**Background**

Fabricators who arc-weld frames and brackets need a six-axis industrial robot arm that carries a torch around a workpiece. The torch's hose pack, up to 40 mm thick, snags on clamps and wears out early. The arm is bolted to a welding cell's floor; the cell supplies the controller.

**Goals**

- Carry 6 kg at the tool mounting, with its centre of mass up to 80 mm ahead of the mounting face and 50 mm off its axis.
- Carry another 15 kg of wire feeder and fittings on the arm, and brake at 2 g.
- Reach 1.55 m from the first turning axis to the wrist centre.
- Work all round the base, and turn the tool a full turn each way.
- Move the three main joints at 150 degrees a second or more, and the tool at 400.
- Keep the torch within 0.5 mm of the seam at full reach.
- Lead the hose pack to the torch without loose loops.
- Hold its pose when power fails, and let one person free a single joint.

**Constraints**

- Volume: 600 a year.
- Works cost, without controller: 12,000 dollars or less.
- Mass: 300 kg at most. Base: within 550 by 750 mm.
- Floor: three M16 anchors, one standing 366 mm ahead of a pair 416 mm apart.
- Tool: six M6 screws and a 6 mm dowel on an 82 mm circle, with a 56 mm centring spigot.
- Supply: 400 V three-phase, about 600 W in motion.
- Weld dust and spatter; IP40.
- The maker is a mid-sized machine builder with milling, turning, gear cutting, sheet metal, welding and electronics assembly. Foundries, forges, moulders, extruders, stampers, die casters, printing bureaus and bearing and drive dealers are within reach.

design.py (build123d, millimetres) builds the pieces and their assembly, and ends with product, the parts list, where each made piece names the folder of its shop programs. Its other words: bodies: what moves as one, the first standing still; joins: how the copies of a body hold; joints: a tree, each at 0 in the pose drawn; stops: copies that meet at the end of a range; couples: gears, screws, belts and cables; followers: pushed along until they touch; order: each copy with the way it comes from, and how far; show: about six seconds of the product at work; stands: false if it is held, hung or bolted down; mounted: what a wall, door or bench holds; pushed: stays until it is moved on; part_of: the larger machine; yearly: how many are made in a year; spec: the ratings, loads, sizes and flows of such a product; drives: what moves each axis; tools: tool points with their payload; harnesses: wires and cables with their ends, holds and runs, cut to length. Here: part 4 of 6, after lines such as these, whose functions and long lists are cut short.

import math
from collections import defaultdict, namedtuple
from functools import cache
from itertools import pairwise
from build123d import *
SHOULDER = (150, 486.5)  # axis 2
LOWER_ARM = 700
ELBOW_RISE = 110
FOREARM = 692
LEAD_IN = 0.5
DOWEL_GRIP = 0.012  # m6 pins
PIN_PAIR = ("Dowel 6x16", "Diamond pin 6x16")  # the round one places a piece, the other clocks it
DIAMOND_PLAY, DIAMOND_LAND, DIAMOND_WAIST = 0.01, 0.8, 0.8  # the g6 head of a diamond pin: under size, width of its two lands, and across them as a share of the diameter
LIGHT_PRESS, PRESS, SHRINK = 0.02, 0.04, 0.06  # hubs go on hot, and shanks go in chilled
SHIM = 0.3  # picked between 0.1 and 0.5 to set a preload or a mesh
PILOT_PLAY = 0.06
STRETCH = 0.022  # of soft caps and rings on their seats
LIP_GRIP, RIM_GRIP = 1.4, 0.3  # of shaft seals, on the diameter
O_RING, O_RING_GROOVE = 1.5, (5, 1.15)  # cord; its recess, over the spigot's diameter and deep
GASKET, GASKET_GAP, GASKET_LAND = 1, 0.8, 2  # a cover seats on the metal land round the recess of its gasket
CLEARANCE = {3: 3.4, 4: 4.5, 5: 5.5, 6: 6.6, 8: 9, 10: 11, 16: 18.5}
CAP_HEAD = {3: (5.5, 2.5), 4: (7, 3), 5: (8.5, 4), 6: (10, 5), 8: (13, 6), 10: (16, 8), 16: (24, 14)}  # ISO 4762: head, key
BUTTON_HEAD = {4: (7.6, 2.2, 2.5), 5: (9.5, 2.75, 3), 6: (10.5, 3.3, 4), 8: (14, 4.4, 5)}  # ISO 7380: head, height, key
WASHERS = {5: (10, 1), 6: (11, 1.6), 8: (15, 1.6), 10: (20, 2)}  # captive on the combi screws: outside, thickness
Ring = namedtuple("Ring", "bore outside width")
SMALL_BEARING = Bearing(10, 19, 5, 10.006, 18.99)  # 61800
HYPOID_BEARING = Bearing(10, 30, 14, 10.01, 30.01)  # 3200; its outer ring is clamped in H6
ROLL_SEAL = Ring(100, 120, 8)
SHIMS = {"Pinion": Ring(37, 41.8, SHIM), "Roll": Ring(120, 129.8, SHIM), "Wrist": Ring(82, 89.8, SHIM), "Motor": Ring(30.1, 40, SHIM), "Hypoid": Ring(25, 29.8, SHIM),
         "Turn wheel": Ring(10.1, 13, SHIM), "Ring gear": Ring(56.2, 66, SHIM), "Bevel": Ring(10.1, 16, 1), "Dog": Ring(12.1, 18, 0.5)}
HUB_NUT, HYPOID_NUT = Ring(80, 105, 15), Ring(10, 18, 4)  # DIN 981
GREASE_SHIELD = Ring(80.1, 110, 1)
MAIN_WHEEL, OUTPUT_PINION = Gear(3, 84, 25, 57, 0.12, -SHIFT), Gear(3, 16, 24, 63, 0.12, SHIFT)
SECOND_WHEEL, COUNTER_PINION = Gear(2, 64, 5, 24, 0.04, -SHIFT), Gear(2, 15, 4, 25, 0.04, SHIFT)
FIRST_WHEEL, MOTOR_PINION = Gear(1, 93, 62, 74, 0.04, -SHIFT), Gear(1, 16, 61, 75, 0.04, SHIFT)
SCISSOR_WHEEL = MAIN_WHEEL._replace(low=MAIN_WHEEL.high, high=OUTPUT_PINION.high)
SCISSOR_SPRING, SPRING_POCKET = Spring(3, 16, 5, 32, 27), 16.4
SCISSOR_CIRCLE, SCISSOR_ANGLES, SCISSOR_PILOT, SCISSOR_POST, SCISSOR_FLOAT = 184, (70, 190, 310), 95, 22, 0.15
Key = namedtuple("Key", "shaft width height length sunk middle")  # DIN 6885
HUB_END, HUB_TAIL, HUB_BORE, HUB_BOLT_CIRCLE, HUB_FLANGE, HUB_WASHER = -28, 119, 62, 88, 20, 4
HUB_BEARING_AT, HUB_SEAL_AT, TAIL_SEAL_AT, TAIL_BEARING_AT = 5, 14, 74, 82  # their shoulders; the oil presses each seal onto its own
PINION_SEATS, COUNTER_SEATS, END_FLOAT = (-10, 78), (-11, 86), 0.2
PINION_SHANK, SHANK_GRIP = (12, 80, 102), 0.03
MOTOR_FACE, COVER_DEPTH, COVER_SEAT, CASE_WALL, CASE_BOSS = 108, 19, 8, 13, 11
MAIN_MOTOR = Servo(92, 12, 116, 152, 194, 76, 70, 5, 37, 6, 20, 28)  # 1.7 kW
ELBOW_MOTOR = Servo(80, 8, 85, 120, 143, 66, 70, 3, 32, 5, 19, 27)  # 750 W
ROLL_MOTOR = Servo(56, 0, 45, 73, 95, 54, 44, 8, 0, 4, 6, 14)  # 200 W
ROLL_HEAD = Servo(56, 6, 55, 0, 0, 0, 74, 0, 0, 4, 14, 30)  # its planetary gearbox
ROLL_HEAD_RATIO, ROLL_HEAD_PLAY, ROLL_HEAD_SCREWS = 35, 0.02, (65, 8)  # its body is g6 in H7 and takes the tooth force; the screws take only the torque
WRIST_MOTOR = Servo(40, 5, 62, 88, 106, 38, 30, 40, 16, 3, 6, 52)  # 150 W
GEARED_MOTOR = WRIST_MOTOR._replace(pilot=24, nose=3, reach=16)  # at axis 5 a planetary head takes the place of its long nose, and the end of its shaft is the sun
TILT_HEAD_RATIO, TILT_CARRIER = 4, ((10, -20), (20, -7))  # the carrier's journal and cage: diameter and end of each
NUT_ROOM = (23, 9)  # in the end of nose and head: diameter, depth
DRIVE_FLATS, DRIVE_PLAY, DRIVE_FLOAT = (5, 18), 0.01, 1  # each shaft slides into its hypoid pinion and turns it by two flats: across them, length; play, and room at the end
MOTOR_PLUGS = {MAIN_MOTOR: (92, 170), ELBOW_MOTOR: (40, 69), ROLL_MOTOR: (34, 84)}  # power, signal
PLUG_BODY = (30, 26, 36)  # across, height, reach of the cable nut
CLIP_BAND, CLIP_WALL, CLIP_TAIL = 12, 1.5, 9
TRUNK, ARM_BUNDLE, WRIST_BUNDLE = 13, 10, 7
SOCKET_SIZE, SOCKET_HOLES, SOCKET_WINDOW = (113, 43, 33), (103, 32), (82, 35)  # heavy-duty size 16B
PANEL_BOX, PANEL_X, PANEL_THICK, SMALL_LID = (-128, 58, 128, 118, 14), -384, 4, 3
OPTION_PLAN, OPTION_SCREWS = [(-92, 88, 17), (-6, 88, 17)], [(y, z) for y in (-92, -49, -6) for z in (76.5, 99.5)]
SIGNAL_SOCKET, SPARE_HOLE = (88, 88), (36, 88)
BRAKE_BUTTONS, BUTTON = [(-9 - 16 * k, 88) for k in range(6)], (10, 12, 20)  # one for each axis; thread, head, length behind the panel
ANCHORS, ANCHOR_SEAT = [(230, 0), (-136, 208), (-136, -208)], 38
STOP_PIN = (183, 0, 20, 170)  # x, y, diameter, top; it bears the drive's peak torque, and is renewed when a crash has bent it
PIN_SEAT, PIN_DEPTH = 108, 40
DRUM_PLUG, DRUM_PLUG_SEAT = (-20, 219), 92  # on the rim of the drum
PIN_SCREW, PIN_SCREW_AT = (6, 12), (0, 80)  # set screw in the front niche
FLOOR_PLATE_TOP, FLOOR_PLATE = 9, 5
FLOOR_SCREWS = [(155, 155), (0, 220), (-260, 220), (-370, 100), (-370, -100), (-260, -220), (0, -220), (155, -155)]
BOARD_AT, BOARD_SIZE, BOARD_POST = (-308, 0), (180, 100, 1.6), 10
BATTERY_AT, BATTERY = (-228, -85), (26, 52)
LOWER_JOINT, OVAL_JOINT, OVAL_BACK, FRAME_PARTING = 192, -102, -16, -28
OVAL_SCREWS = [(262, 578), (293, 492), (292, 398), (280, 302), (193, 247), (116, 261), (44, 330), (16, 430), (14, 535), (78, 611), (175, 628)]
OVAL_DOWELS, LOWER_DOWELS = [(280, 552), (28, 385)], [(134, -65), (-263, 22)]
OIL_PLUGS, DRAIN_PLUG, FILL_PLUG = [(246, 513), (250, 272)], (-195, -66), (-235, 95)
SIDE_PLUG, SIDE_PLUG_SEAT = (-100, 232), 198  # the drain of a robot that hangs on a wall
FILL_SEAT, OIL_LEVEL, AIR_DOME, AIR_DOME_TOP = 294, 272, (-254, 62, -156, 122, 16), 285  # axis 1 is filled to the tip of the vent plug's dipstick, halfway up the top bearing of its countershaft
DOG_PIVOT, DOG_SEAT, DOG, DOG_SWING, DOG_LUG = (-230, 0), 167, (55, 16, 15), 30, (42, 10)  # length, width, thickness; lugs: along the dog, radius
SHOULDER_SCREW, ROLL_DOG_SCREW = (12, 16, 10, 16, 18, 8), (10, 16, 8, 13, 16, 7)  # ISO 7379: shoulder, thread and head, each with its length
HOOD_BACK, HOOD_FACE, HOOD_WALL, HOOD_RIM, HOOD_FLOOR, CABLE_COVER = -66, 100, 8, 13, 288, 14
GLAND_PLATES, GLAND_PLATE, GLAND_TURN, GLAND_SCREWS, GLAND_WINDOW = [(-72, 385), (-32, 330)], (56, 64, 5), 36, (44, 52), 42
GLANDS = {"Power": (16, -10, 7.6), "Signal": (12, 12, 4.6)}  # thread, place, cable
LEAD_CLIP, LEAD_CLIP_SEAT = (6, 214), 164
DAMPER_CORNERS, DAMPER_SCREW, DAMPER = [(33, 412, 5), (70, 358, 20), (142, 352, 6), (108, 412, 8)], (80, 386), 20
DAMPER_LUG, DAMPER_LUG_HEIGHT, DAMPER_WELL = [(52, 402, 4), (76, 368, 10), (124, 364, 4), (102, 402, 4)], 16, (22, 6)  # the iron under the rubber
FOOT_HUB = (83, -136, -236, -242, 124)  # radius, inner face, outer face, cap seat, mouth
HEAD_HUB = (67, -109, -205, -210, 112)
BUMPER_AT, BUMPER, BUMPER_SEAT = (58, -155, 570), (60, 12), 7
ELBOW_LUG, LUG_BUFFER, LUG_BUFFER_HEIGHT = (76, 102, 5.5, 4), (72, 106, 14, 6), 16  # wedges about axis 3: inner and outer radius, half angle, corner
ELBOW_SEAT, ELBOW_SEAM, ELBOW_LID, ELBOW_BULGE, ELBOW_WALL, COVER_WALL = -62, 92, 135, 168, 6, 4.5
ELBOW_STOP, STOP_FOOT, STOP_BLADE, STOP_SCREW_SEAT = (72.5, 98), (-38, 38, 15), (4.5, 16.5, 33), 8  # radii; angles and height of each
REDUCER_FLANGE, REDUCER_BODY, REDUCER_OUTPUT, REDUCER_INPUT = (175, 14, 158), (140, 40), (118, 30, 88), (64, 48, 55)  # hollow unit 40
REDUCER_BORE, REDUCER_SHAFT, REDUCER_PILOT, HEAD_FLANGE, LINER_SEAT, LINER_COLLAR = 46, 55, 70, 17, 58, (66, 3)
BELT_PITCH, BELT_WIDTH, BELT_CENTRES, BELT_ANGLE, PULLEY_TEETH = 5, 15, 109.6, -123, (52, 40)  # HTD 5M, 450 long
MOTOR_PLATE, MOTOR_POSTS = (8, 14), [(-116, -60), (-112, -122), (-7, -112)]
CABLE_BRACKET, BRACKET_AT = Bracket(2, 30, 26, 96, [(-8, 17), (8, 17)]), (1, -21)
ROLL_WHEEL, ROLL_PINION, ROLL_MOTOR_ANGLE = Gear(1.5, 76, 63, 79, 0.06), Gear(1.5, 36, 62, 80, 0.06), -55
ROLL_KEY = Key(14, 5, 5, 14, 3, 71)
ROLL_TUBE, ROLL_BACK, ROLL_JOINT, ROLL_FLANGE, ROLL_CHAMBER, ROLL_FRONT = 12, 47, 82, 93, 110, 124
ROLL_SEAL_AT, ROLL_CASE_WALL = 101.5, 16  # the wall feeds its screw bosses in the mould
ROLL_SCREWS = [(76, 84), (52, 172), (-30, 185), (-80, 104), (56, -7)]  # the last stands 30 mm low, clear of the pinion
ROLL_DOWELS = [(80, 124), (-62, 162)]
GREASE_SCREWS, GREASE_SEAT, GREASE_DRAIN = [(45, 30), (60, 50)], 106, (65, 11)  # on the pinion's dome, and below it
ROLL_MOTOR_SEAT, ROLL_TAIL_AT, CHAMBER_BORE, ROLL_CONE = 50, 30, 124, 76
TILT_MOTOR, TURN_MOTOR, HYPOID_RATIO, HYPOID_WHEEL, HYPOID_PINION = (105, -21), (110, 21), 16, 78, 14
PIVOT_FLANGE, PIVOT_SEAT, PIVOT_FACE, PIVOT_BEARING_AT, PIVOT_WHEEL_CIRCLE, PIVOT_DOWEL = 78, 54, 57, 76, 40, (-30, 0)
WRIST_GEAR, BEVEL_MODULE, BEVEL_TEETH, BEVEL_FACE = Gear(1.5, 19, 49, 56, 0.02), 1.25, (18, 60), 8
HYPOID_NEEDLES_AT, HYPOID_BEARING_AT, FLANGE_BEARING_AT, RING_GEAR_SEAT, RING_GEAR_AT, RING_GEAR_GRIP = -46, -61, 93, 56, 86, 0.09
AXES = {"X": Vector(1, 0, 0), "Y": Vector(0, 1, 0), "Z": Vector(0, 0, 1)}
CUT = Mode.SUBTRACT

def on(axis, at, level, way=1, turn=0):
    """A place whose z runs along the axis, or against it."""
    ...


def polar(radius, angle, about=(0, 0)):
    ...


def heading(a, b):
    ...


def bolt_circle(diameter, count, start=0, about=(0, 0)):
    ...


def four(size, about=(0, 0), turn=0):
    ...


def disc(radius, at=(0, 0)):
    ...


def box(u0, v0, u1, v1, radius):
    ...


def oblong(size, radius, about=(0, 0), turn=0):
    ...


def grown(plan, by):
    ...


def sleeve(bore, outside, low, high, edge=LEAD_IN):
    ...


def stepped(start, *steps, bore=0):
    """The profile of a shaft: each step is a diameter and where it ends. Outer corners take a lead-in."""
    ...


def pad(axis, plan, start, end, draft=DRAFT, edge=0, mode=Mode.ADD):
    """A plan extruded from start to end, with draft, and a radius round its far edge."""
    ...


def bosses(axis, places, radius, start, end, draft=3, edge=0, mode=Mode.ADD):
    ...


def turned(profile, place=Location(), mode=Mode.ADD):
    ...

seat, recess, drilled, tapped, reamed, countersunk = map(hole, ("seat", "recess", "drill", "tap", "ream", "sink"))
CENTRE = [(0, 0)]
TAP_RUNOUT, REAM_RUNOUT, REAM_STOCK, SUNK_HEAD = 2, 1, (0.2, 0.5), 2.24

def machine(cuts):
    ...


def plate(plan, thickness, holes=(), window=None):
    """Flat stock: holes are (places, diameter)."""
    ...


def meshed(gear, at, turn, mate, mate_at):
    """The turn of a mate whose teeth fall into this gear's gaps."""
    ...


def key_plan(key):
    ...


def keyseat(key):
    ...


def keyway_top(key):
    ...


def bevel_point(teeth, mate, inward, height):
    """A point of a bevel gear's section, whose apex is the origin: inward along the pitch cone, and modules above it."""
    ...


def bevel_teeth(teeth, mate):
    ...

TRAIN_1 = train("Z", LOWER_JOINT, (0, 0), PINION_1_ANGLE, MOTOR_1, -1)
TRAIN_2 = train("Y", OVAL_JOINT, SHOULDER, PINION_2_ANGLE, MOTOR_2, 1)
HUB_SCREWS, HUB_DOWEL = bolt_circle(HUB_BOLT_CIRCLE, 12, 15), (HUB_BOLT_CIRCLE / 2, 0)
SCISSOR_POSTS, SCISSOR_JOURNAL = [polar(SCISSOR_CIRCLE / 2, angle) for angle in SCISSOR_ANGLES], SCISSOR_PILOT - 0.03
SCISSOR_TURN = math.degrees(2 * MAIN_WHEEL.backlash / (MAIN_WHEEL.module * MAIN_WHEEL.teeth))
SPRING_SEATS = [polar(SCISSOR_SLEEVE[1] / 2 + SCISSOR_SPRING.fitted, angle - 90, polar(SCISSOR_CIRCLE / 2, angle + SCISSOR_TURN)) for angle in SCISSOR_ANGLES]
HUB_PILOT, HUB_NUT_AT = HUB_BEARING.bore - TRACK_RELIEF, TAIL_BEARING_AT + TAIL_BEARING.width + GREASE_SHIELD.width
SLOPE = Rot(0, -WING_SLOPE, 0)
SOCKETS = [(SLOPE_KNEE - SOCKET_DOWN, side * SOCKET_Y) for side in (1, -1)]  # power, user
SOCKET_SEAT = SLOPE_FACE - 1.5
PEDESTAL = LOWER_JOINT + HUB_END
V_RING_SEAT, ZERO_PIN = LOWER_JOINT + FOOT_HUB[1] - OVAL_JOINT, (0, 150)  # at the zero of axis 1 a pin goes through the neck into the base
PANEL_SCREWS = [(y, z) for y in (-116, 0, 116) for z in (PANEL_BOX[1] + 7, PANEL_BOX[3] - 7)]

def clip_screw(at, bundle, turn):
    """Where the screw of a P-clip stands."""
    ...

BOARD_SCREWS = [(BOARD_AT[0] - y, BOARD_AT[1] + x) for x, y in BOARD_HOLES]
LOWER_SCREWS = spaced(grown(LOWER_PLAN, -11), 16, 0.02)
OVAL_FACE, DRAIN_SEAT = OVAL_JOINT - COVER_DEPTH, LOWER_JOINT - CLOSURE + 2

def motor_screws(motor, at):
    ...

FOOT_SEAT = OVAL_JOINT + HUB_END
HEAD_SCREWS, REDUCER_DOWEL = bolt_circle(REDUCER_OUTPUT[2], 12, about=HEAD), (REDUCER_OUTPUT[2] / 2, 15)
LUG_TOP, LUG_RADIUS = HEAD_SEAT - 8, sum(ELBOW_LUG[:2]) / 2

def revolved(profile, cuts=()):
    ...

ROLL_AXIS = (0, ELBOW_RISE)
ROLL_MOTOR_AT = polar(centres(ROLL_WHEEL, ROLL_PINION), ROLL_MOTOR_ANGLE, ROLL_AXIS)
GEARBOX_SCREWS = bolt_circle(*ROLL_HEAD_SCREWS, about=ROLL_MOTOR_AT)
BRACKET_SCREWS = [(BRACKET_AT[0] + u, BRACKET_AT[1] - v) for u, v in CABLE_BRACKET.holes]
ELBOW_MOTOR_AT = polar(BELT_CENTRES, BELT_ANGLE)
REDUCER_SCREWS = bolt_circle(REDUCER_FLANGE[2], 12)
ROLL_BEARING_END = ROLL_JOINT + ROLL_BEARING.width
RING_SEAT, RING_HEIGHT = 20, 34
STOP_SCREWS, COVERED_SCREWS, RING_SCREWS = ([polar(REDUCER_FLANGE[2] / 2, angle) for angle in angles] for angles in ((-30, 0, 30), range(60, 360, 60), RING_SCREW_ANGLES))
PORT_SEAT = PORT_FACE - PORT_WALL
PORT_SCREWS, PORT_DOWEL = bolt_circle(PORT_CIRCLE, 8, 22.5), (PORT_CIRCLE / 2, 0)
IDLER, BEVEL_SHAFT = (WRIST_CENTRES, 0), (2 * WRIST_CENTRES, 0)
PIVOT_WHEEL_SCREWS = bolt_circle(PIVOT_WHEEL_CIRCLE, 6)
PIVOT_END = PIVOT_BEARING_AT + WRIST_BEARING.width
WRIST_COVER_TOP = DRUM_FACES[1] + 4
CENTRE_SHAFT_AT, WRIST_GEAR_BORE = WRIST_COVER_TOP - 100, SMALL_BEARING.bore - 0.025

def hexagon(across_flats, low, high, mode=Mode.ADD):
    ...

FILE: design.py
def make_screw(kind, d, length):
    if kind == "Button":
        head, top, key = BUTTON_HEAD[d]
        profile = [(d / 2, 0), (head / 2, 0), (head / 2, 0.2 * top), (0.4 * head, 0.7 * top), (0.25 * head, top)]
    elif kind == "Sunk":
        top, key = 0, BUTTON_HEAD[d][2]
        profile = [(d / 2, (1 - SUNK_HEAD) * d / 2), (SUNK_HEAD * d / 2, 0)]
    else:
        (head, key), top = CAP_HEAD[d], d
        profile = [(d / 2, 0), (head / 2, 0), (head / 2, top, d / 10)]
    if kind == "Combi":  # screw and captive washer as one
        outside, thick = WASHERS[d]
        profile[:1] = [(d / 2, -thick), (outside / 2, -thick), (outside / 2, 0)]
    with BuildPart() as screw:
        turned([(0, -length), (d / 2, -length, d / 10), *profile, (0, top)])
        hexagon(key, top - 0.6 * key, top, CUT)
    return screw.part


def make_dowel(d, length):
    return revolved(stepped(0, (d + DOWEL_GRIP, length)))


def make_diamond_pin(d, length, shank):
    """Its head bears along y only. With x toward the round dowel or spigot it clocks the piece, and takes up 0.1 mm and more either way in their distance."""
    head = d - DIAMOND_PLAY
    side = [(DIAMOND_LAND / 2, -head / 2), (DIAMOND_WAIST * d / 2, 0), (DIAMOND_LAND / 2, head / 2), (d, head / 2), (d, -head / 2)]
    with BuildPart() as pin:
        turned(stepped(0, (d + DOWEL_GRIP, shank - LEAD_IN), (head, length)))
        with BuildSketch(Plane.XY.offset(shank - LEAD_IN)):
            with PolarLocations(0, 2):
                Polygon(*reversed(side), align=None)
        extrude(amount=length, mode=CUT)
    return pin.part


def make_key(key):
    with BuildPart() as bar:
        pad("X", key_plan(key), key.shaft / 2 - key.sunk, key.shaft / 2 - key.sunk + key.height, draft=0)
    return bar.part


def in_section(ring, points):
    """A ring's profile, given in parts of its radial height and of its width."""
    return revolved([((ring.bore + across * (ring.outside - ring.bore)) / 2, along * ring.width, *edge) for across, along, *edge in points])


def make_outer_ring(ring):
    return in_section(ring, [(0.78, 0), (1, 0, 0.3), (1, 1, 0.3), (0.78, 1), (0.78, 0.7), (0.85, 0.6), (0.85, 0.4), (0.78, 0.3)])


def make_inner_ring(ring):  # balls or rollers as one ring
    race = 0.85 - 0.04 / (ring.outside - ring.bore)
    return in_section(ring, [(0, 0, 0.3), (0.25, 0), (0.25, 0.22), (0.7, 0.22), (race, 0.405), (race, 0.595), (0.7, 0.78), (0.25, 0.78), (0.25, 1), (0, 1, 0.3)])


def make_roller_outer_ring(ring):  # with its rollers as one ring
    return in_section(ring, [(0.78, 0), (1, 0, 0.3), (1, 1, 0.3), (0.78, 1), (0.78, 0.78), (0.217, 0.78), (0.217, 0.22), (0.78, 0.22)])


def make_roller_inner_ring(ring):
    return in_section(ring, [(0, 0, 0.3), (0.215, 0, 0.5), (0.215, 0.782), (0.35, 0.782), (0.35, 1), (0, 1, 0.3)])


def make_lock_nut(ring):
    with BuildPart() as nut:
        turned(sleeve(ring.bore, ring.outside, 0, ring.width))
        with PolarLocations(ring.outside / 2, 4):
            Box((ring.outside - ring.bore) / 3, 2 + ring.bore / 10, 3 * ring.width, mode=CUT)
    return nut.part


def make_cup(ring):
    return in_section(ring, [(0.7, 0), (1, 0, 0.5), (1, 0.8), (0.9, 0.8)])


def make_cone(ring):  # rollers as one ring
    return in_section(ring, [(0, 0), (0.2, 0), (0.2, 0.1), (0.724, 0.1), (0.889, 0.76), (0.55, 0.85), (0.55, 1), (0, 1, 0.5)])


def make_lip_seal(ring):
    lip, rim = -LIP_GRIP / (ring.outside - ring.bore), 1 + RIM_GRIP / (ring.outside - ring.bore)
    return in_section(ring, [(0.2, 0), (rim, 0, 0.4), (rim, 1, 0.4), (0.72, 1), (0.72, 0.3), (0.4, 0.3), (0.4, 0.9), (0.2, 0.92), (lip, 0.74), (lip, 0.68), (0.2, 0.3)])


def make_needle_bearing(ring):  # cup and needles as one
    return revolved(sleeve(ring.bore + 0.05, ring.outside, 0, ring.width, 0.3))


def make_shim(ring):
    return in_section(ring, [(0, 0), (1, 0), (1, 1), (0, 1)])


def make_o_ring(bore):
    with BuildPart() as ring:
        Torus((bore + O_RING) / 2, O_RING / 2)
    return ring.part


def make_limiter(length, bore, outside, flange, thick):
    return revolved([(bore / 2, 0), (outside / 2, 0), (outside / 2, length - thick), (flange / 2, length - thick), (flange / 2, length), (bore / 2, length)])


def make_sealing_washer():
    return make_shim(Ring(4, 8, GASKET))


def make_shoulder_screw(shoulder, length, d, thread, head, height):
    with BuildPart() as screw:
        turned(stepped(-thread, (d, 0), (shoulder, length), (head, length + height)))
        hexagon(shoulder / 2, length + 3, length + height, CUT)
    return screw.part


def make_nut(d, across_flats, height):
    with BuildPart() as nut:
        hexagon(across_flats, 0, height)
        Hole(d / 2)
    return nut.part


def make_set_screw(d, length):
    with BuildPart() as screw:
        turned([(0, -length), (d / 2, -length, 1), (d / 2, 0), (0, 0)])
        hexagon(d / 2, -3, 0, CUT)
    return screw.part


def make_centre_shaft():
    return revolved(stepped(0, (SMALL_BEARING.journal, WRIST_COVER_TOP - CENTRE_SHAFT_AT)))


def make_v_ring(ring):
    bore = -STRETCH * ring.bore / (ring.outside - ring.bore)
    return in_section(ring, [(bore, 0), (0.92, 0), (0.92, 0.5), (0.6, 0.55), (1, 0.85), (1, 1), (0.9, 1), (0.3, 0.7), (bore, 0.7)])


ELBOW_KEY = Key(ELBOW_MOTOR.shaft, 6, 6, 14, 3.5, -18.5)
ROLL_MOTOR_SCREWS = [Rot(0, 0, turn) * on("Y", (0, -ROLL_MOTOR.nose / 2), ROLL_MOTOR.size / 2 - 1) for turn in (-20, 20)]  # they look toward the elbow cover
SUN_PINION, CARRIER_END = Ring(ROLL_MOTOR.shaft, 11, 5.5), ROLL_HEAD.stator - ROLL_MOTOR.nose - 2
NUT_RECESS = recess("room for the nut", "Z", CENTRE, NUT_ROOM[0], -WRIST_MOTOR.nose, NUT_ROOM[1] - WRIST_MOTOR.nose)
PLUG_POCKETS = {"power": (11, 8, 6.5), "signal": (12.5, 5.5, 3.5)}


def motor_sockets(motor):
    """The part and the place where the power and the signal plug go in: z points out of the motor."""
    if motor in (WRIST_MOTOR, GEARED_MOTOR):
        return {"power": ("resolver", on("Z", (0, 8), motor.resolver)), "signal": ("resolver", on("Z", (0, -8), motor.resolver))}
    return {use: ("stator" if z < motor.stator else "resolver", on("Y", (0, z), motor.size / 2)) for use, z in zip(PLUG_POCKETS, MOTOR_PLUGS[motor])}


def motor_section(motor, start, end):
    """A length of the motor's frame, with grooves for its screws."""
    if motor in (ROLL_MOTOR, ROLL_HEAD):
        turned(stepped(start, (motor.size - ROLL_HEAD_PLAY, end)))
        return
    groove = motor.size - 2 * motor.holes + CAP_HEAD[motor.screw][0] + 1
    with BuildPart() as section:
        pad("Z", oblong((motor.size, motor.size), 4), start, end, 0, edge=0.8)
        for corner in four((motor.size, motor.size)):
            pad("Z", oblong((groove, groove), motor.screw, corner), start, end, 0, mode=CUT)
    add(section.part)


def plug_pockets(motor, part):
    for use, (owner, socket) in motor_sockets(motor).items():
        if owner == part and motor is not MAIN_MOTOR:
            with Locations(socket):
                Box(*PLUG_POCKETS[use], align=(Align.CENTER, Align.CENTER, Align.MAX), mode=CUT)


def rotor_profile(motor, play=0):
    fit = -DRIVE_PLAY if motor in (WRIST_MOTOR, GEARED_MOTOR) else LIGHT_PRESS
    return stepped(-motor.reach, (motor.shaft + fit + play, 0.3 * motor.stator - play), (0.5 * motor.size + 8 * play, motor.stator - 8 + play), (0.7 * motor.shaft + 8 * play, motor.resolver - 9 + 8 * play))


def make_stator(motor):  # housing, winding and bearings as one
    with BuildPart() as stator:
        turned(stepped(-motor.nose, (motor.pilot - PILOT_PLAY, 1)))
        motor_section(motor, 0, motor.stator)
        if motor is ROLL_MOTOR:
            for place in ROLL_MOTOR_SCREWS:
                turned([(0, 0), (motor.screw / 2, 0), (motor.screw / 2, -12), (0, -12)], place, CUT)
        else:
            pad("Z", oblong((motor.size, motor.size), motor.size / 10), 0, motor.flange, 0)
            bosses("Z", motor_screws(motor, (0, 0)), CLEARANCE[motor.screw] / 2, -motor.flange, motor.flange, 0, mode=CUT)
        if motor is WRIST_MOTOR:  # its nose clamps the outer ring of the pinion's thrust bearing, and its own shaft floats
            machine([NUT_RECESS])
        turned(rotor_profile(motor, 0.1), mode=CUT)
        plug_pockets(motor, "stator")
    return stator.part


def carrier_profile(play=0):
    return stepped(-ROLL_HEAD.reach, (ROLL_HEAD.shaft + LIGHT_PRESS + play, 15 - play), (30 + 8 * play, CARRIER_END + play))


def make_roll_gearbox():  # ring gear, planets and bearings as one
    """The motor plugs into its back, so that it comes out through the elbow cover and the gear case stays shut."""
    with BuildPart() as head:
        turned(stepped(-ROLL_HEAD.flange, (ROLL_HEAD.pilot, 0)))
        motor_section(ROLL_HEAD, 0, ROLL_HEAD.stator)
        turned(carrier_profile(0.1), mode=CUT)
        machine([recess("screws", "Z", bolt_circle(*ROLL_HEAD_SCREWS), CLEARANCE[ROLL_HEAD.screw], -ROLL_HEAD.flange, 0),
                 seat("motor", "Z", CENTRE, ROLL_MOTOR.pilot, ROLL_HEAD.stator, ROLL_HEAD.stator - ROLL_MOTOR.nose - 0.5), recess("sun", "Z", CENTRE, SUN_PINION.outside + 1, ROLL_HEAD.stator, 30)])
        for place in ROLL_MOTOR_SCREWS:
            turned([(0, 2), (3.8, 2), (3.8, 0), (CLEARANCE[4] / 2, 0), (CLEARANCE[4] / 2, -8), (0, -8)], Pos(0, 0, ROLL_HEAD.stator) * place, CUT)
    return head.part


def make_roll_carrier():
    return revolved(carrier_profile(), [keyseat(ROLL_KEY._replace(middle=ROLL_MOTOR_SEAT - ROLL_KEY.middle)),
                                        recess("sun", "Z", CENTRE, SUN_PINION.outside + 0.2, CARRIER_END, ROLL_HEAD.stator - ROLL_MOTOR.reach - 1)])


def make_sun_pinion():  # teeth not drawn
    return revolved(sleeve(*SUN_PINION[:2], -ROLL_MOTOR.reach, SUN_PINION.width - ROLL_MOTOR.reach))


def drive_flats(across, start, end, mode=CUT):
    """The two segments that flats take from a wrist motor's shaft, or leave in its socket."""
    with BuildSketch(Plane.XY.offset(start)) as segments:
        Circle(WRIST_MOTOR.shaft / 2 + LEAD_IN)
        Rectangle(across, 2 * WRIST_MOTOR.shaft, mode=CUT)
    extrude(segments.sketch, end - start, mode=mode)


def shaft_flats():
    drive_flats(DRIVE_FLATS[0] - DRIVE_PLAY, -WRIST_MOTOR.reach, DRIVE_FLATS[1] - WRIST_MOTOR.reach)


def tilt_carrier_profile(play=0):
    (journal, journal_end), (cage, cage_end) = TILT_CARRIER
    return stepped(-WRIST_MOTOR.reach, (WRIST_MOTOR.shaft - DRIVE_PLAY, NUT_RECESS.floor - play), (journal + play, journal_end - play), (cage + 8 * play, cage_end + play))


def make_tilt_gearhead():  # ring gear, planets and bearings as one
    with BuildPart() as head:
        turned(stepped(-WRIST_MOTOR.nose, (WRIST_MOTOR.pilot - PILOT_PLAY, 0)))
        turned(tilt_carrier_profile(0.1), mode=CUT)
        machine([NUT_RECESS, seat("motor", "Z", CENTRE, GEARED_MOTOR.pilot, 0, -GEARED_MOTOR.nose - 0.5), recess("sun", "Z", CENTRE, GEARED_MOTOR.shaft + 1, 0, -GEARED_MOTOR.reach)])
    return head.part


def make_tilt_carrier():
    with BuildPart() as carrier:
        turned(tilt_carrier_profile())
        machine([recess("sun", "Z", CENTRE, GEARED_MOTOR.shaft + 0.2, TILT_CARRIER[1][1], -GEARED_MOTOR.reach - DRIVE_FLOAT)])
        shaft_flats()
    return carrier.part


def make_brake(motor):
    with BuildPart() as brake:
        motor_section(motor, motor.stator, motor.brake)
        turned(rotor_profile(motor, 0.1), mode=CUT)
    return brake.part


def make_resolver(motor):
    with BuildPart() as resolver:
        pad("Z", disc(motor.cap / 2), motor.brake, motor.resolver, 0, edge=2)
        if motor is MAIN_MOTOR:
            pad("Y", box(-16, motor.brake + 3, 16, motor.resolver - 3, 3), 10, motor.size / 2, 0)
            bosses("Z", bolt_circle(motor.cap - 14, 4, 45), 3.5, motor.resolver, motor.resolver + 2.5, 0, 0.8)  # screws of its end cap
        turned(rotor_profile(motor, 0.1), mode=CUT)
        plug_pockets(motor, "resolver")
    return resolver.part

def make_rotor(motor):
    cuts = {MAIN_MOTOR: [seat("pinion's shank", "Z", CENTRE, PINION_SHANK[0], -motor.reach, -4)], ELBOW_MOTOR: [keyseat(ELBOW_KEY)]}
    with BuildPart() as rotor:
        turned(rotor_profile(motor))
        machine(cuts.get(motor, ()))
        if motor is WRIST_MOTOR:
            shaft_flats()
    return rotor.part


def make_motor_plug():
    across, height, reach = PLUG_BODY
    with BuildPart() as plug:
        pad("Z", oblong((across + 2, across + 2), 3), 0, 5, 0)
        pad("Z", oblong((across, across - 4), 5), 5, height, 3, edge=3)
        turned(stepped(0, (16, reach - 12), (20, reach - 2), (15, reach)), on("X", (0, height / 2 + 1), 0))
    return plug.part


def make_reducer_housing():
    (flange, thick, _), (body, depth), (output, top, _) = REDUCER_FLANGE, REDUCER_BODY, REDUCER_OUTPUT
    r, bore = (body - PILOT_PLAY) / 2, REDUCER_SHAFT / 2 + 0.1
    return revolved([(bore, -depth), (r, -depth, 0.8), (r, 0), (flange / 2, 0), (flange / 2, thick), (r, thick), (r, top - 1, 0.8), (output / 2 + 0.1, top - 1), (output / 2 + 0.1, 2), (bore, 2)],
                    [drilled("flange screws", "Z", REDUCER_SCREWS, CLEARANCE[6], thick, 0)])


REDUCER_OUTPUT_SCREWS, REDUCER_INPUT_SCREWS = bolt_circle(REDUCER_OUTPUT[2], 12), bolt_circle(REDUCER_INPUT[2], 6)


def make_reducer_output():
    output, top, _ = REDUCER_OUTPUT
    return revolved(sleeve(REDUCER_SHAFT + 0.2, output, 2.1, top), [seat("pilot", "Z", CENTRE, REDUCER_PILOT, top, top - 3), tapped("arm screws", "Z", REDUCER_OUTPUT_SCREWS, 6, top, top - 10),
                                                                   reamed("dowel", "Z", [polar(*REDUCER_DOWEL)], 6, top, top - 9)])


def make_wave_generator():
    end, low, _ = REDUCER_INPUT
    return revolved(stepped(-low, (end, -REDUCER_BODY[1] - 0.4), (REDUCER_SHAFT, REDUCER_OUTPUT[1] + 1), bore=REDUCER_BORE), [recess("pulley screws", "Z", REDUCER_INPUT_SCREWS, 4, -low, 6.5 - low)])


BELT_LINE, BELT_BACK, PULLEY_GROOVE, PULLEY_WIDTH = 0.57, 1.7, 1.6, 17  # HTD 5M
PULLEY_RADII = [teeth * BELT_PITCH / (2 * math.pi) - BELT_LINE for teeth in PULLEY_TEETH]
PULLEY_AT = ELBOW_SEAT + REDUCER_INPUT[1]


def pulley_rim(size):
    with BuildSketch() as rim:
        Circle(PULLEY_RADII[size])
        with PolarLocations(PULLEY_RADII[size] - BELT_LINE, PULLEY_TEETH[size]):
            Circle(PULLEY_GROOVE, mode=CUT)
    extrude(rim.sketch, PULLEY_WIDTH)


def make_reducer_pulley():
    with BuildPart() as pulley:
        pulley_rim(0)
        turned(sleeve(REDUCER_INPUT[0] + PILOT_PLAY, 2 * PULLEY_RADII[0] + 6, -2, 0, 0.3))
        machine([recess("web", "Z", CENTRE, 68, PULLEY_WIDTH, 5), recess("bore", "Z", CENTRE, REDUCER_BORE, 5, -1), recess("screws", "Z", REDUCER_INPUT_SCREWS, CLEARANCE[4], 5, 0)])
    return pulley.part


def make_motor_pulley():
    with BuildPart() as pulley:
        pulley_rim(1)
        turned(stepped(PULLEY_WIDTH, (2 * PULLEY_RADII[1] + 6, PULLEY_WIDTH + 2)))
        Hole(ELBOW_MOTOR.shaft / 2)
        Box(keyway_top(ELBOW_KEY), ELBOW_KEY.width, PULLEY_WIDTH + 2, align=(Align.MIN, Align.CENTER, Align.MIN), mode=CUT)
    return pulley.part


def make_belt():  # without its teeth
    inside = [(0, 0, PULLEY_RADII[0]), (*ELBOW_MOTOR_AT, PULLEY_RADII[1])]
    with BuildPart() as belt:
        plate(grown(inside, BELT_BACK), BELT_WIDTH, window=inside)
    return belt.part


HYPOID_GAP = HYPOID_PINION / 2 + 0.2
HYPOID_THREAD = (-WRIST_MOTOR.nose - 1, 6 - WRIST_MOTOR.nose)
TILT_WHEEL_WEB = PIVOT_END + 4


def make_tilt_wheel():  # hypoid teeth not drawn
    top = TILT_MOTOR[0] - HYPOID_GAP
    return revolved([(13, PIVOT_END + SHIM, LEAD_IN), (33, PIVOT_END + SHIM), (33, PIVOT_END + 1), (HYPOID_WHEEL / 2, PIVOT_END + 1), (HYPOID_WHEEL / 2, top), (27, top), (25, TILT_WHEEL_WEB), (13, TILT_WHEEL_WEB)],
                    [drilled("screws", "Z", PIVOT_WHEEL_SCREWS, CLEARANCE[4], TILT_WHEEL_WEB, PIVOT_END)])


def make_turn_wheel():  # hypoid teeth not drawn
    low, end = TURN_MOTOR[0] + HYPOID_GAP, WRIST_COVER_TOP - SMALL_BEARING.width - SHIM
    return revolved([(WRIST_GEAR_BORE / 2, low + 3), (25, low + 3), (27, low), (HYPOID_WHEEL / 2, low), (HYPOID_WHEEL / 2, low + 8), (11, low + 8), (10, end - 2), (6.5, end - 2), (6.5, end), (WRIST_GEAR_BORE / 2, end)])


def make_hypoid_pinion():  # teeth not drawn
    r, journal, thread, shoulder = HYPOID_PINION / 2, HYPOID_BEARING.journal / 2, HYPOID_NUT.bore / 2, -WRIST_MOTOR.nose - HYPOID_BEARING.width
    socket, floor = WRIST_MOTOR.shaft / 2, -WRIST_MOTOR.reach - DRIVE_FLOAT
    with BuildPart() as pinion:
        turned([(0, shoulder - 44), (r - 1.5, shoulder - 44), (r, shoulder - 29), (r, shoulder, 0.3), (journal, shoulder), (journal, HYPOID_THREAD[0]), (thread, HYPOID_THREAD[0]),
                (thread, HYPOID_THREAD[1], LEAD_IN), (socket, HYPOID_THREAD[1], LEAD_IN), (socket, floor), (0, floor)])
        drive_flats(DRIVE_FLATS[0], floor, floor + DRIVE_FLATS[1], Mode.ADD)
    return pinion.part


def bevel_rim(teeth, mate):
    return [bevel_point(teeth, mate, inward, height) for inward, height in ((BEVEL_FACE, -2), (BEVEL_FACE, 1), (0, 1), (0, -2))]


def make_bevel_pinion():
    rim, r = bevel_rim(*BEVEL_TEETH), SMALL_BEARING.journal / 2
    with BuildPart() as pinion:
        turned([(0, rim[0][1]), *rim, (r, rim[-1][1]), (r, PIVOT_FACE + SMALL_BEARING.width, 0.3), (0, PIVOT_FACE + SMALL_BEARING.width)])
        bevel_teeth(*BEVEL_TEETH)
    return pinion.part


def make_ring_gear():
    rim, end = bevel_rim(*BEVEL_TEETH[::-1]), RING_GEAR_AT - SHIM - BEVEL_SHAFT[0]
    with BuildPart() as ring:
        turned([(RING_GEAR_SEAT / 2, rim[0][1]), *rim, (rim[-1][0], 18), (33, 19), (33, end), (RING_GEAR_SEAT / 2, end, LEAD_IN)])
        bevel_teeth(*BEVEL_TEETH[::-1])
    return ring.part


def make_p_clip(bundle):
    with BuildPart() as clip:
        with BuildSketch(Plane.XZ):
            Rectangle(bundle / 2 + CLIP_TAIL + 6, 2 * CLIP_WALL, align=Align.MIN)
            with Locations((0, bundle / 2 + CLIP_WALL)):
                Circle(bundle / 2 + CLIP_WALL - 0.1)
                Circle(bundle / 2, mode=CUT)
        extrude(amount=CLIP_BAND / 2, both=True)
        with Locations((bundle / 2 + CLIP_TAIL, 0)):
            Hole(CLEARANCE[5] / 2)
    return clip.part


GLAND_HEIGHT = 20


def make_gland(thread, _, cable):
    with BuildPart() as gland:
        turned([(cable / 2 + 0.5, -6), (thread / 2, -6, LEAD_IN), (thread / 2, GLAND_HEIGHT - 3), (cable / 2 + 1, GLAND_HEIGHT), (cable / 2, GLAND_HEIGHT), (cable / 2, 0)])
        hexagon(thread + 2, 0, 4)
        hexagon(thread + 2, 8, 15)
        Hole(cable / 2)
    return gland.part


def make_screw_plug():
    with BuildPart() as plug:
        turned(stepped(-12, (12, 0), (17, 3)))
        hexagon(6, -4, 3, CUT)
    return plug.part


def make_vent_plug():  # its valve is not drawn
    with BuildPart() as plug:
        turned(stepped(OIL_LEVEL - FILL_SEAT, (3, AIR_DOME_TOP - FILL_SEAT), (12, 0), (17, 2), (14, 9)))
        hexagon(15, 2, 6)
        machine([drilled("air way", "Z", [(3.2, 0)], 2, AIR_DOME_TOP - FILL_SEAT, 7.5), drilled("outlet", "X", [(0, 7.2)], 1.5, 8, 3)])
    return plug.part


def make_heavy_socket():
    length, width, height = SOCKET_SIZE
    with BuildPart() as socket:
        plate(oblong(SOCKET_SIZE, 4), 4, [(four(SOCKET_HOLES), CLEARANCE[4])])
        pad("Z", oblong((length - 20, width), 4), 4, height - 9, 0)
        pad("Z", oblong((length - 18, width + 4), 5), height - 9, height, 4, edge=2)  # dust cover
        pad("Y", [(-38, 9, 3), (0, 11, 5), (38, 9, 3)][::-1], -width / 2 - 4, width / 2 + 4, 0)  # locking lever
        pad("Z", oblong(SOCKET_WINDOW, 5.5), 0, height - 5, 0, mode=CUT)
    return socket.part


INSERT_DEPTH = 12


def make_power_insert():
    with BuildPart() as insert:
        pad("Z", oblong(SOCKET_WINDOW, 5.5), 0, 18, 0)
        pad("Z", grown(oblong(SOCKET_WINDOW, 5.5), -2), 0, -INSERT_DEPTH, 0)
    return insert.part


def make_signal_socket():
    return revolved(stepped(-16, (20, 0), (28, 4), (23, 20)), [recess("mouth", "Z", CENTRE, 19, 20, 6)])


def make_brake_button():
    return revolved(stepped(-BUTTON[2], (BUTTON[0], 0), (BUTTON[1], 1.5), (8, 2.5)))


def make_blanking_plug():
    with BuildPart() as plug:
        turned(stepped(-9, (16, 0), (22, 3)))
        hexagon(8, -2, 3, CUT)
    return plug.part


def make_panel_nut(thread):
    return make_nut(thread, thread + 4, 3)


def make_board_post():
    with BuildPart() as post:
        hexagon(5.5, 0, BOARD_POST)
        turned(stepped(-5, (3, 1)))
        machine([recess("thread", "Z", CENTRE, 3, BOARD_POST, BOARD_POST - 6)])
    return post.part


def make_battery():
    return revolved(stepped(-BATTERY[1] / 2, (BATTERY[0], BATTERY[1] / 2)))


def make_anchor_washer():
    return revolved(sleeve(17, 30, 0, 3, 0.2))


# ======== How it goes together
# Cap screws are class 12.9. On aluminium and in covers they are combi screws, with a captive hardened washer, and take the torque of class 8.8.
# The button screws of the panel and the small plates, which lie on their gaskets, take a third of that.
# They go in with thread locker. Metal joint faces round oil or grease take flange sealant; neither is drawn
# The cases of axes 1 and 2 are filled with oil, those of axes 4 to 6 with grease; not drawn
# Warmed by 40 K, the oil of axis 1 rises 5 mm and stays 8 mm under the vent, which lets the air out at 0.2 bar.
X, Y, Z = AXES.values()
FLOOR = Location()
AXIS_2 = Pos(SHOULDER[0], 0, SHOULDER[1])
AXIS_3 = AXIS_2 * Pos(0, 0, LOWER_ARM)
AXIS_4 = AXIS_3 * Pos(0, 0, ELBOW_RISE)
AXIS_5 = AXIS_4 * Pos(FOREARM, 0, 0)
PLACES, BODIES, JOINS, ORDER, SCREWS = defaultdict(list), defaultdict(list, base=[]), [], [[]], set()


def put(way, travel, *copies):
    """One step of the assembly. A copy is its piece, its body, its place, and the copy that it is pressed onto, if any."""
    names = []
    for piece, body, place, *onto in copies:
        PLACES[piece].append(place)
        names.append(f"{piece}-{len(PLACES[piece])}")
        BODIES[body].append(names[-1])
        JOINS.extend([names[-1], other, "press"] for other in onto)
    ORDER[-1].append({"put": names, "from": list(way), "travel": travel} if travel else {"put": names})
    return names[0] if len(names) == 1 else names


def by_way_of(*moves, steps=1):
    """Each of the last steps takes several straight moves, counted from its place outward."""
    ORDER[-1][-steps:] = [{"put": step["put"], "path": [list(move) for move in moves]} for step in ORDER[-1][-steps:]]


def bench(*copies):
    """Begins a group on the bench."""
    ORDER.append([])
    return put(Z, 0, *copies)


def mount(name, way, travel):
    """Fits the group that is on the bench."""
    steps = ORDER.pop()
    ORDER[-1] += [{"group": name, "steps": steps}, {"put": ["@" + name], "from": list(way), "travel": travel}]


def screw_down(body, link, axis, places, level, way, d, length, kind="Cap"):
    SCREWS.add((kind, d, length))
    if kind == "Combi":
        level += way * WASHERS[d][1]
    heads = [link * on(axis, at, level, way) for at in places]
    return put(Plane(heads[0]).z_dir, length + 5, *[(f"{kind} screw M{d}x{length}", body, head) for head in heads])


def fit_bearing(name, place, way, travel, outer, inner):
    """Both rings at once: each is given as its body, and the copy that it is pressed onto if that is there yet."""
    return put(way, travel, (f"{name} outer ring", outer[0], place, *outer[1:]), (f"{name} inner ring", inner[0], place, *inner[1:]))


def servo(name, place, body, rotor, turn=0, plugs=(), head=()):
    return bench(*[(f"{name} {part}", body, place) for part in ("stator", "brake", "resolver")], *[(f"{name} plug", body, place * socket) for _, socket in plugs],
                 *[(f"{name} {part}", carried_by, place) for part, carried_by in head], (f"{name} rotor", rotor, place * Rot(0, 0, turn)))


def fit_rubber(piece, body, place, well=0):
    """A rubber block, whose screw tightens on a steel sleeve."""
    put(Plane(place).z_dir, 30, (piece, body, place))
    put(Plane(place).z_dir, 30, (f"Flanged sleeve {BUMPER_SEAT}", body, place * Pos(0, 0, well)))
    screw_down(body, place, "Z", CENTRE, well + BUMPER_SEAT, 1, 8, 20, "Button")


def fit_o_ring(name, body, mouth):
    put(Plane(mouth).z_dir, 10, (f"{name} O-ring", body, mouth * Pos(0, 0, -O_RING_GROOVE[1] / 2)))


CLIPS, EARTHS = {}, {}


def fit_clip(name, body, link, axis, at, level, turn, bundle, screw=10, way=None, holding=None):
    place = link * on(axis, at, level, 1, turn)
    clip = put(AXES[axis] if way is None else way, 35, (f"P-clip {bundle}", body, place))
    CLIPS[name] = {"by": clip, "after": clip, "at": list((place * Pos(0, 0, bundle / 2 + CLIP_WALL)).position), "along": list(Plane(place).y_dir)}
    if holding:
        JOINS.append([put(-Plane(place).y_dir, 40, (holding, body, place * on("Y", (0, bundle / 2 + CLIP_WALL), 0, -1))), CLIPS.pop(name)["by"], "clamp"])
    screw_down(body, link, axis, [clip_screw(at, bundle, turn)], level + 2 * CLIP_WALL, 1, 5, screw)


def fit_earth(body, link, axis, at, level, turn, name=None):
    """A ring terminal under a screw, on a spot face that stays bare."""
    place = Plane(link * on(axis, at, level, 1, turn))
    EARTHS[f"{name or body} earth"] = {"by": "ring M5", "on": screw_down(body, link, axis, [at], level, 1, 5, 6), "at": list(place.origin), "out": list(place.x_dir), "row": list(place.z_dir), "mm2": 6}


def fit_gearbox(n, gears, hub_body, cover_piece, screws, dowels, motor_turn):
    out = -AXES[gears.axis]
    pinion_body, counter_body, rotor_body = f"pinion {n}", f"countershaft {n}", f"rotor {n}"

    def at(where, level=0, way=1, turn=0):
        return on(gears.axis, where, gears.joint + level, way, turn)

    pinion_turn = meshed(MAIN_WHEEL, gears.hub, SCISSOR_TURN / (2 if gears.axis == "Z" else -2), OUTPUT_PINION, gears.pinion)
    counter_turn = meshed(SECOND_WHEEL, gears.pinion, pinion_turn, COUNTER_PINION, gears.counter)

    def fit_races(case, levels, way, travel):
        for race, shaft_at, level in zip(("Pinion bearing cup", "Counter bearing outer ring"), (gears.pinion, gears.counter), levels):
            put(-way * out, travel, (race, "frame", at(shaft_at, level, way), case))

    def from_the_hood(*copy):
        put(-out, 140, copy)
        if gears.axis == "Z":
            by_way_of(Z * (LOWER_JOINT + HUB_TAIL + 9 - copy[2].position.Z), Y * 180)

    put(out, 110, ("Tail seal", "frame", at(gears.hub, TAIL_SEAL_AT, -1), "Frame-1"))
    from_the_hood("Tail bearing cup", "frame", at(gears.hub, TAIL_BEARING_AT), "Frame-1")
    fit_races("Frame-1", (PINION_SEATS[1], COUNTER_SEATS[1]), -1, 100)
    put(out, 20, ("Dowel 8x24", "frame", at(dowels[0], -12), "Frame-1"), ("Diamond pin 8x24", "frame", at(dowels[1], 12, -1, heading(*dowels)), "Frame-1"))

    place = at(gears.counter, turn=counter_turn)
    shaft = bench(("Countershaft", counter_body, place))
    put(Plane(place).x_dir, 15, ("Key 5x5x10", counter_body, place))
    put(-out, 30, ("First wheel", counter_body, place, shaft))
    put(-out, 15, ("Counter bearing inner ring", counter_body, at(gears.counter, COUNTER_SEATS[1], -1), shaft))
    put(out, 15, ("Counter bearing inner ring", counter_body, at(gears.counter, COUNTER_SEATS[0]), shaft))
    mount(counter_body, out, 110)

    place, scissor = at(gears.hub), at(gears.hub) * Rot(0, 0, SCISSOR_TURN)
    wheel = bench(("Main wheel", hub_body, place))
    put(out, 20, ("Dowel 6x16", hub_body, at(gears.hub, HUB_END - 7) * Pos(HUB_DOWEL), wheel))
    JOINS.append([put(-out, 185, ("Hub liner", hub_body, place, wheel)), wheel, "snap"])
    put(out, 40, *[(f"Flanged sleeve {SCISSOR_POST}", hub_body, scissor * on("Z", post, MAIN_WHEEL.high, -1)) for post in SCISSOR_POSTS])
    put(-out, 25, *[("Scissor spring", hub_body, place * on("Z", end, MAIN_WHEEL.high - SPRING_POCKET / 2, 1, angle) * Rot(-90, 0, 0)) for angle, end in zip(SCISSOR_ANGLES, SPRING_SEATS)])
    put(-out, 75, ("Scissor wheel", hub_body, scissor))
    screw_down(hub_body, scissor, "Z", SCISSOR_POSTS, SCISSOR_WHEEL.high, 1, 5, 35, "Sunk")
    put(out, 20, *[("Nut M5", hub_body, scissor * on("Z", post, MAIN_WHEEL.high - SCISSOR_POST, -1)) for post in SCISSOR_POSTS])
    mount(f"hub {n}", out, 150)

    place = at(gears.pinion, turn=pinion_turn)
    pinion = bench(("Output pinion", pinion_body, place))
    put(Plane(place).x_dir, 20, ("Key 8x7x14", pinion_body, place))
    put(out, 60, ("Second wheel", pinion_body, place, pinion))  # at 150 C, under its temper, it takes 10 kN; the bare shaft stands on the end of its teeth
    put(out, 20, ("Pinion bearing cone", pinion_body, at(gears.pinion, PINION_SEATS[0]), pinion))
    put(-out, 20, ("Pinion bearing cone", pinion_body, at(gears.pinion, PINION_SEATS[1], -1), pinion))
    mount(pinion_body, out, 130)

    cover = bench((cover_piece, "frame", FLOOR))
    put(-out, 20, ("Hub seal", "frame", at(gears.hub, HUB_SEAL_AT), cover))
    put(out, 65, ("Hub bearing cup", "frame", at(gears.hub, HUB_BEARING_AT, -1), cover))
    put(-out, 25, ("Pinion shim", "frame", at(gears.pinion, PINION_SEATS[0] - SHIM)))
    fit_races(cover, (PINION_SEATS[0], COUNTER_SEATS[0] - END_FLOAT), 1, 25)
    mount(f"cover {n}", out, 90)
    screw_down("frame", FLOOR, gears.axis, screws, gears.joint - COVER_SEAT, -1, 10, 25, "Combi")
    put(out, 70, ("Hub bearing cone", hub_body, at(gears.hub, HUB_BEARING_AT, -1), wheel))
    from_the_hood("Tail bearing cone", hub_body, at(gears.hub, TAIL_BEARING_AT), wheel)
    from_the_hood("Grease shield", hub_body, at(gears.hub, HUB_NUT_AT - GREASE_SHIELD.width))
    from_the_hood("Hub nut", hub_body, at(gears.hub, HUB_NUT_AT))  # set and locked once the flange is bolted on

    fit_o_ring("Motor", "frame", at(gears.motor, MOTOR_FACE))
    rotor = servo("Main motor", at(gears.motor, MOTOR_FACE, turn=motor_turn), "frame", rotor_body, plugs=motor_sockets(MAIN_MOTOR).values())[-1]
    put(out, 30, ("Motor pinion", rotor_body, at(gears.motor, turn=meshed(FIRST_WHEEL, gears.counter, counter_turn, MOTOR_PINION, gears.motor)), rotor))
    mount(f"motor {n}", -out, 60)  # and slid into mesh before its screws are tightened
    screw_down("frame", FLOOR, gears.axis, motor_screws(MAIN_MOTOR, gears.motor), gears.joint + MOTOR_FACE + MAIN_MOTOR.flange, 1, 6, 25)


# Axes 1 and 2: both trains go into the frame
put(Z, 0, ("Frame", "frame", FLOOR))
fit_gearbox(1, TRAIN_1, "base", "Lower cover", LOWER_SCREWS, LOWER_DOWELS, 0)
fit_gearbox(2, TRAIN_2, "lower arm", "Oval cover", OVAL_SCREWS, OVAL_DOWELS, 180)
put(-Z, 20, ("Oil plug", "frame", on("Z", DRAIN_PLUG, DRAIN_SEAT, -1)))
put(Z, 30, ("Vent plug", "frame", on("Z", FILL_PLUG, FILL_SEAT)))
put(-Y, 20, *[("Oil plug", "frame", on("Y", at, OVAL_FACE + 3, -1)) for at in OIL_PLUGS])
put(Y, 20, ("Oil plug", "frame", on("Y", SIDE_PLUG, SIDE_PLUG_SEAT)))
fit_rubber("Damper", "frame", on("Y", DAMPER_SCREW, OVAL_FACE, -1), DAMPER_WELL[1])
put(-Z, 20, ("Stop dog", "stop dog", on("Z", DOG_PIVOT, DOG_SEAT - SHOULDER_SCREW[1] + SHIMS["Dog"].width)))
put(-Z, 20, ("Dog shim", "frame", on("Z", DOG_PIVOT, DOG_SEAT - SHOULDER_SCREW[1])))
put(-Z, 30, ("Shoulder screw", "frame", on("Z", DOG_PIVOT, DOG_SEAT, -1)))
for at in GLAND_PLATES:
    put(-Y, 70, ("Gland gasket", "frame", on("Y", at, HOOD_BACK, -1, GLAND_TURN)))
    put(-Y, 70, ("Gland plate", "frame", on("Y", at, HOOD_BACK - GASKET_GAP, -1, GLAND_TURN)))
    screw_down("frame", FLOOR, "Y", four(GLAND_SCREWS, at, GLAND_TURN), HOOD_BACK - GASKET_GAP - GLAND_PLATE[2], -1, 4, 12, "Button")
    put(-Y, 15, *[(f"{use} gland", "frame", PLACES["Gland plate"][-1] * Pos(gland[1], 0, GLAND_PLATE[2])) for use, gland in GLANDS.items()])
fit_clip("leads", "frame", FLOOR, "X", LEAD_CLIP, LEAD_CLIP_SEAT, -90, TRUNK, way=-Z)
LEAD_HOLD = CLIPS.pop("leads")

# The base stands screwed to an open trestle. The frame is lowered onto it by its eye, and the hub of axis 1 is bolted from below
# The steps count from the frame, so here the base comes to it
bench(("Base", "base", FLOOR))
put(Z, 35, ("Stop pin", "base", on("Z", STOP_PIN[:2], PIN_SEAT), "Base-1"))
put(X, 25, ("Set screw", "base", on("X", PIN_SCREW_AT, STOP_PIN[0] + STOP_PIN[2] / 2 + PIN_SCREW[1])))
put(-Z, 25, *[("Guide sleeve", "base", Pos(at), "Base-1") for at in ANCHORS])
put(Z, 25, ("Shoulder V-ring", "base", on("Z", (0, 0), V_RING_SEAT), "Base-1"))
mount("foot", -Z, 100)
put(-Z, 160, ("Hub washer", "base", on("Z", (0, 0), PEDESTAL - HUB_FLANGE, -1)))
screw_down("base", FLOOR, "Z", HUB_SCREWS, PEDESTAL - HUB_FLANGE - HUB_WASHER, -1, 10, 40)
bench(("Floor plate", "base", Pos(0, 0, FLOOR_PLATE_TOP - FLOOR_PLATE)))
put(Z, 10, *[("Board post", "base", on("Z", at, FLOOR_PLATE_TOP)) for at in BOARD_SCREWS])
put(Z, 10, ("Measurement board", "base", on("Z", BOARD_AT, FLOOR_PLATE_TOP + BOARD_POST, 1, 90)))
screw_down("base", FLOOR, "Z", BOARD_SCREWS, FLOOR_PLATE_TOP + BOARD_POST + BOARD_SIZE[2], 1, 3, 6)
fit_clip("battery", "base", FLOOR, "Z", BATTERY_AT, FLOOR_PLATE_TOP, 0, BATTERY[0], 8, holding="Battery")
mount("floor plate", -Z, 60)
screw_down("base", FLOOR, "Z", FLOOR_SCREWS, FLOOR_PLATE_TOP - FLOOR_PLATE, -1, 6, 16, "Button")
PANEL_BACK = PANEL_X - GASKET_GAP
put(-X, 20, ("Panel gasket", "base", on("X", (0, 0), PANEL_X - GASKET)))
bench(("Connector panel", "base", on("X", (0, 0), PANEL_BACK - PANEL_THICK)))
FITTINGS = [("Signal socket", "Socket nut", SIGNAL_SOCKET), ("Blanking plug", "Plug nut", SPARE_HOLE), *(("Brake button", "Button nut", at) for at in BRAKE_BUTTONS)]
put(-X, 30, *[(fitting, "base", on("X", at, PANEL_BACK - PANEL_THICK, -1)) for fitting, _, at in FITTINGS])
put(X, 30, *[(nut, "base", on("X", at, PANEL_BACK, 1, 30)) for _, nut, at in FITTINGS])
OPTION_FACE = PANEL_BACK - PANEL_THICK - GASKET_GAP - SMALL_LID
put(-X, 10, ("Option gasket", "base", on("X", (0, 0), PANEL_BACK - PANEL_THICK - GASKET)))
put(-X, 10, ("Option plate", "base", on("X", (0, 0), OPTION_FACE)))
put(-X, 10, *[("Sealing washer", "base", on("X", at, OPTION_FACE, -1)) for at in OPTION_SCREWS])
screw_down("base", FLOOR, "X", OPTION_SCREWS, OPTION_FACE - GASKET_GAP, -1, 4, 10, "Button")
mount("panel", -X, 40)
screw_down("base", FLOOR, "X", PANEL_SCREWS, PANEL_BACK - PANEL_THICK, -1, 5, 12, "Button")
put(Z, 20, ("Drum plug", "base", on("Z", DRUM_PLUG, DRUM_PLUG_SEAT)))
put(Plane(SLOPE).z_dir, 25, ("User socket", "base", SLOPE * on("Z", SOCKETS[1], SOCKET_SEAT)))
screw_down("base", SLOPE, "Z", four(SOCKET_HOLES, SOCKETS[1]), SOCKET_SEAT + 4, 1, 4, 10)

# The lower arm goes onto the hub of axis 2
bench(("Lower arm", "lower arm", AXIS_2))
put(Y, 20, ("Shoulder V-ring", "lower arm", AXIS_2 * on("Y", (0, 0), FOOT_HUB[1]), "Lower arm-1"))  # the rings are stretched on
put(Y, 25, ("Elbow V-ring", "lower arm", AXIS_3 * on("Y", (0, 0), HEAD_HUB[1]), "Lower arm-1"))
put(Y, 25, ("Lug buffer", "lower arm", AXIS_3 * on("Y", (0, -LUG_RADIUS), LUG_TOP - LUG_BUFFER_HEIGHT, 1, -90), "Lower arm-1"))
mount("lower arm", -Y, 60)
put(-Y, 110, ("Hub washer", "lower arm", AXIS_2 * on("Y", (0, 0), FOOT_SEAT - HUB_FLANGE, -1)))
screw_down("lower arm", AXIS_2, "Y", HUB_SCREWS, FOOT_SEAT - HUB_FLANGE - HUB_WASHER, -1, 10, 40)

# The elbow, with axes 3 and 4, is built on the bench
HOUSING = bench(("Elbow housing", "elbow", AXIS_3))
REDUCER_AT = AXIS_3 * on("Y", (0, 0), ELBOW_SEAT, -1)
bench(("Reducer housing", "elbow", REDUCER_AT), ("Reducer output", "lower arm", REDUCER_AT), ("Wave generator", "wave generator", REDUCER_AT))
put(Y, 20, ("Reducer pulley", "wave generator", AXIS_3 * on("Y", (0, 0), PULLEY_AT)))
screw_down("wave generator", AXIS_3, "Y", REDUCER_INPUT_SCREWS, PULLEY_AT + 5, 1, 4, 10)
put(-Y, 20, ("Diamond pin 6x16", "lower arm", REDUCER_AT * on("Z", polar(*REDUCER_DOWEL), REDUCER_OUTPUT[1] - 9, 1, REDUCER_DOWEL[1]), "Reducer output-1"))
mount("reducer", -Y, 100)

screw_down("elbow", REDUCER_AT, "Z", COVERED_SCREWS, REDUCER_FLANGE[1], 1, 6, 25)
put(-Y, 50, ("Elbow ring", "elbow", REDUCER_AT))
screw_down("elbow", REDUCER_AT, "Z", RING_SCREWS, RING_SEAT, 1, 6, 35, "Combi")
put(-Y, 30, ("Elbow stop", "elbow", REDUCER_AT * Pos(0, 0, RING_SEAT)))
screw_down("elbow", REDUCER_AT, "Z", STOP_SCREWS, RING_SEAT + STOP_SCREW_SEAT, 1, 6, 40)
put(Y, 20, ("Belt", "elbow", AXIS_3 * on("Y", (0, 0), PULLEY_AT + 1 + BELT_WIDTH, -1)))
ROTOR = servo("Elbow motor", AXIS_3 * on("Y", ELBOW_MOTOR_AT, MOTOR_PLATE[1], 1, 180), "elbow", "rotor 3")[-1]
put(-Y, 40, ("Motor plate", "elbow", AXIS_3 * on("Y", (0, 0), MOTOR_PLATE[1], -1)))
screw_down("elbow", AXIS_3, "Y", motor_screws(ELBOW_MOTOR, ELBOW_MOTOR_AT), MOTOR_PLATE[1] + ELBOW_MOTOR.flange, 1, 5, 14)
put(-X, 15, ("Key 6x6x14", "rotor 3", PLACES["Elbow motor rotor"][0]))
put(-Y, 25, ("Motor pulley", "rotor 3", AXIS_3 * on("Y", ELBOW_MOTOR_AT, PULLEY_AT, 1, 180), ROTOR))
put(Y, 10, ("Cable bracket", "elbow", AXIS_3 * on("Y", BRACKET_AT, MOTOR_PLATE[1])))
screw_down("elbow", AXIS_3, "Y", BRACKET_SCREWS, MOTOR_PLATE[1] + CABLE_BRACKET.thick, 1, 5, 8)
mount("motor 3", Y, 130)
screw_down("elbow", AXIS_3, "Y", MOTOR_POSTS, MOTOR_PLATE[1], 1, 8, 20, "Combi")
put(X, 80, ("Roll tail seal", "elbow", AXIS_4 * on("X", (0, 0), ROLL_TAIL_AT - 10), HOUSING))
ROLL_TURN = meshed(ROLL_WHEEL, ROLL_AXIS, 0, ROLL_PINION, ROLL_MOTOR_AT)
ROLL_PINION_AT = AXIS_3 * on("X", ROLL_MOTOR_AT, 0, 1, ROLL_TURN)
ROLL_HEAD_AT = AXIS_3 * on("X", ROLL_MOTOR_AT, ROLL_MOTOR_SEAT, -1, 90)
CARRIER = bench(("Roll gearbox", "elbow", ROLL_HEAD_AT), ("Roll carrier", "pinion 4", ROLL_HEAD_AT * Rot(0, 0, 90 - ROLL_TURN)))[-1]
put(Plane(ROLL_PINION_AT).x_dir, 10, ("Key 5x5x14", "pinion 4", ROLL_PINION_AT))
put(X, 25, ("Roll pinion", "pinion 4", ROLL_PINION_AT, CARRIER))
mount("gearbox 4", X, 110)
screw_down("elbow", AXIS_3, "X", GEARBOX_SCREWS, ROLL_MOTOR_SEAT + ROLL_HEAD.flange, 1, 4, 14)
ROTOR = servo("Roll motor", ROLL_HEAD_AT * Pos(0, 0, ROLL_HEAD.stator), "elbow", "rotor 4")[-1]
put(X, 10, ("Sun pinion", "rotor 4", PLACES["Roll motor rotor"][0], ROTOR))
mount("motor 4", -X, 0)
by_way_of(-X * (ROLL_MOTOR.reach + 1), -Z * 6, Y * 90)
for place in ROLL_MOTOR_SCREWS:
    screw_down("elbow", PLACES["Roll motor stator"][0] * place, "Z", CENTRE, 0, 1, 4, 10)
SHAFT = bench(("Roll shaft", "forearm", AXIS_4 * on("X", (0, 0), 0)))
fit_bearing("Roll tail bearing", AXIS_4 * on("X", (0, 0), ROLL_TAIL_AT), -X, 30, ["elbow"], ["forearm", SHAFT])
fit_bearing("Roll bearing", AXIS_4 * on("X", (0, 0), ROLL_JOINT), X, 175, ["elbow"], ["forearm", SHAFT])
put(X, 160, ("Roll nut", "forearm", AXIS_4 * on("X", (0, 0), ROLL_BEARING_END)))
put(X, 20, ("Dowel 6x16", "forearm", AXIS_4 * on("X", PORT_DOWEL, PORT_SEAT - 9), SHAFT))
mount("roll shaft", X, 80)
put(X, 15, *[(pin, "elbow", AXIS_3 * on("X", at, ROLL_JOINT - 9, 1, heading(*ROLL_DOWELS)), HOUSING) for pin, at in zip(PIN_PAIR, ROLL_DOWELS)])
COVER = bench(("Gear cover", "elbow", AXIS_3))
put(X, 30, ("Roll seal", "elbow", AXIS_4 * on("X", (0, 0), ROLL_SEAL_AT + ROLL_SEAL.width, -1), COVER))
put(-X, 20, ("Roll shim", "elbow", AXIS_4 * on("X", (0, 0), ROLL_BEARING_END)))
mount("gear cover", X, 180)
screw_down("elbow", AXIS_3, "X", ROLL_SCREWS, ROLL_FLANGE, 1, 8, 25, "Combi")
screw_down("elbow", AXIS_3, "X", GREASE_SCREWS, GREASE_SEAT, 1, 6, 16, "Combi")
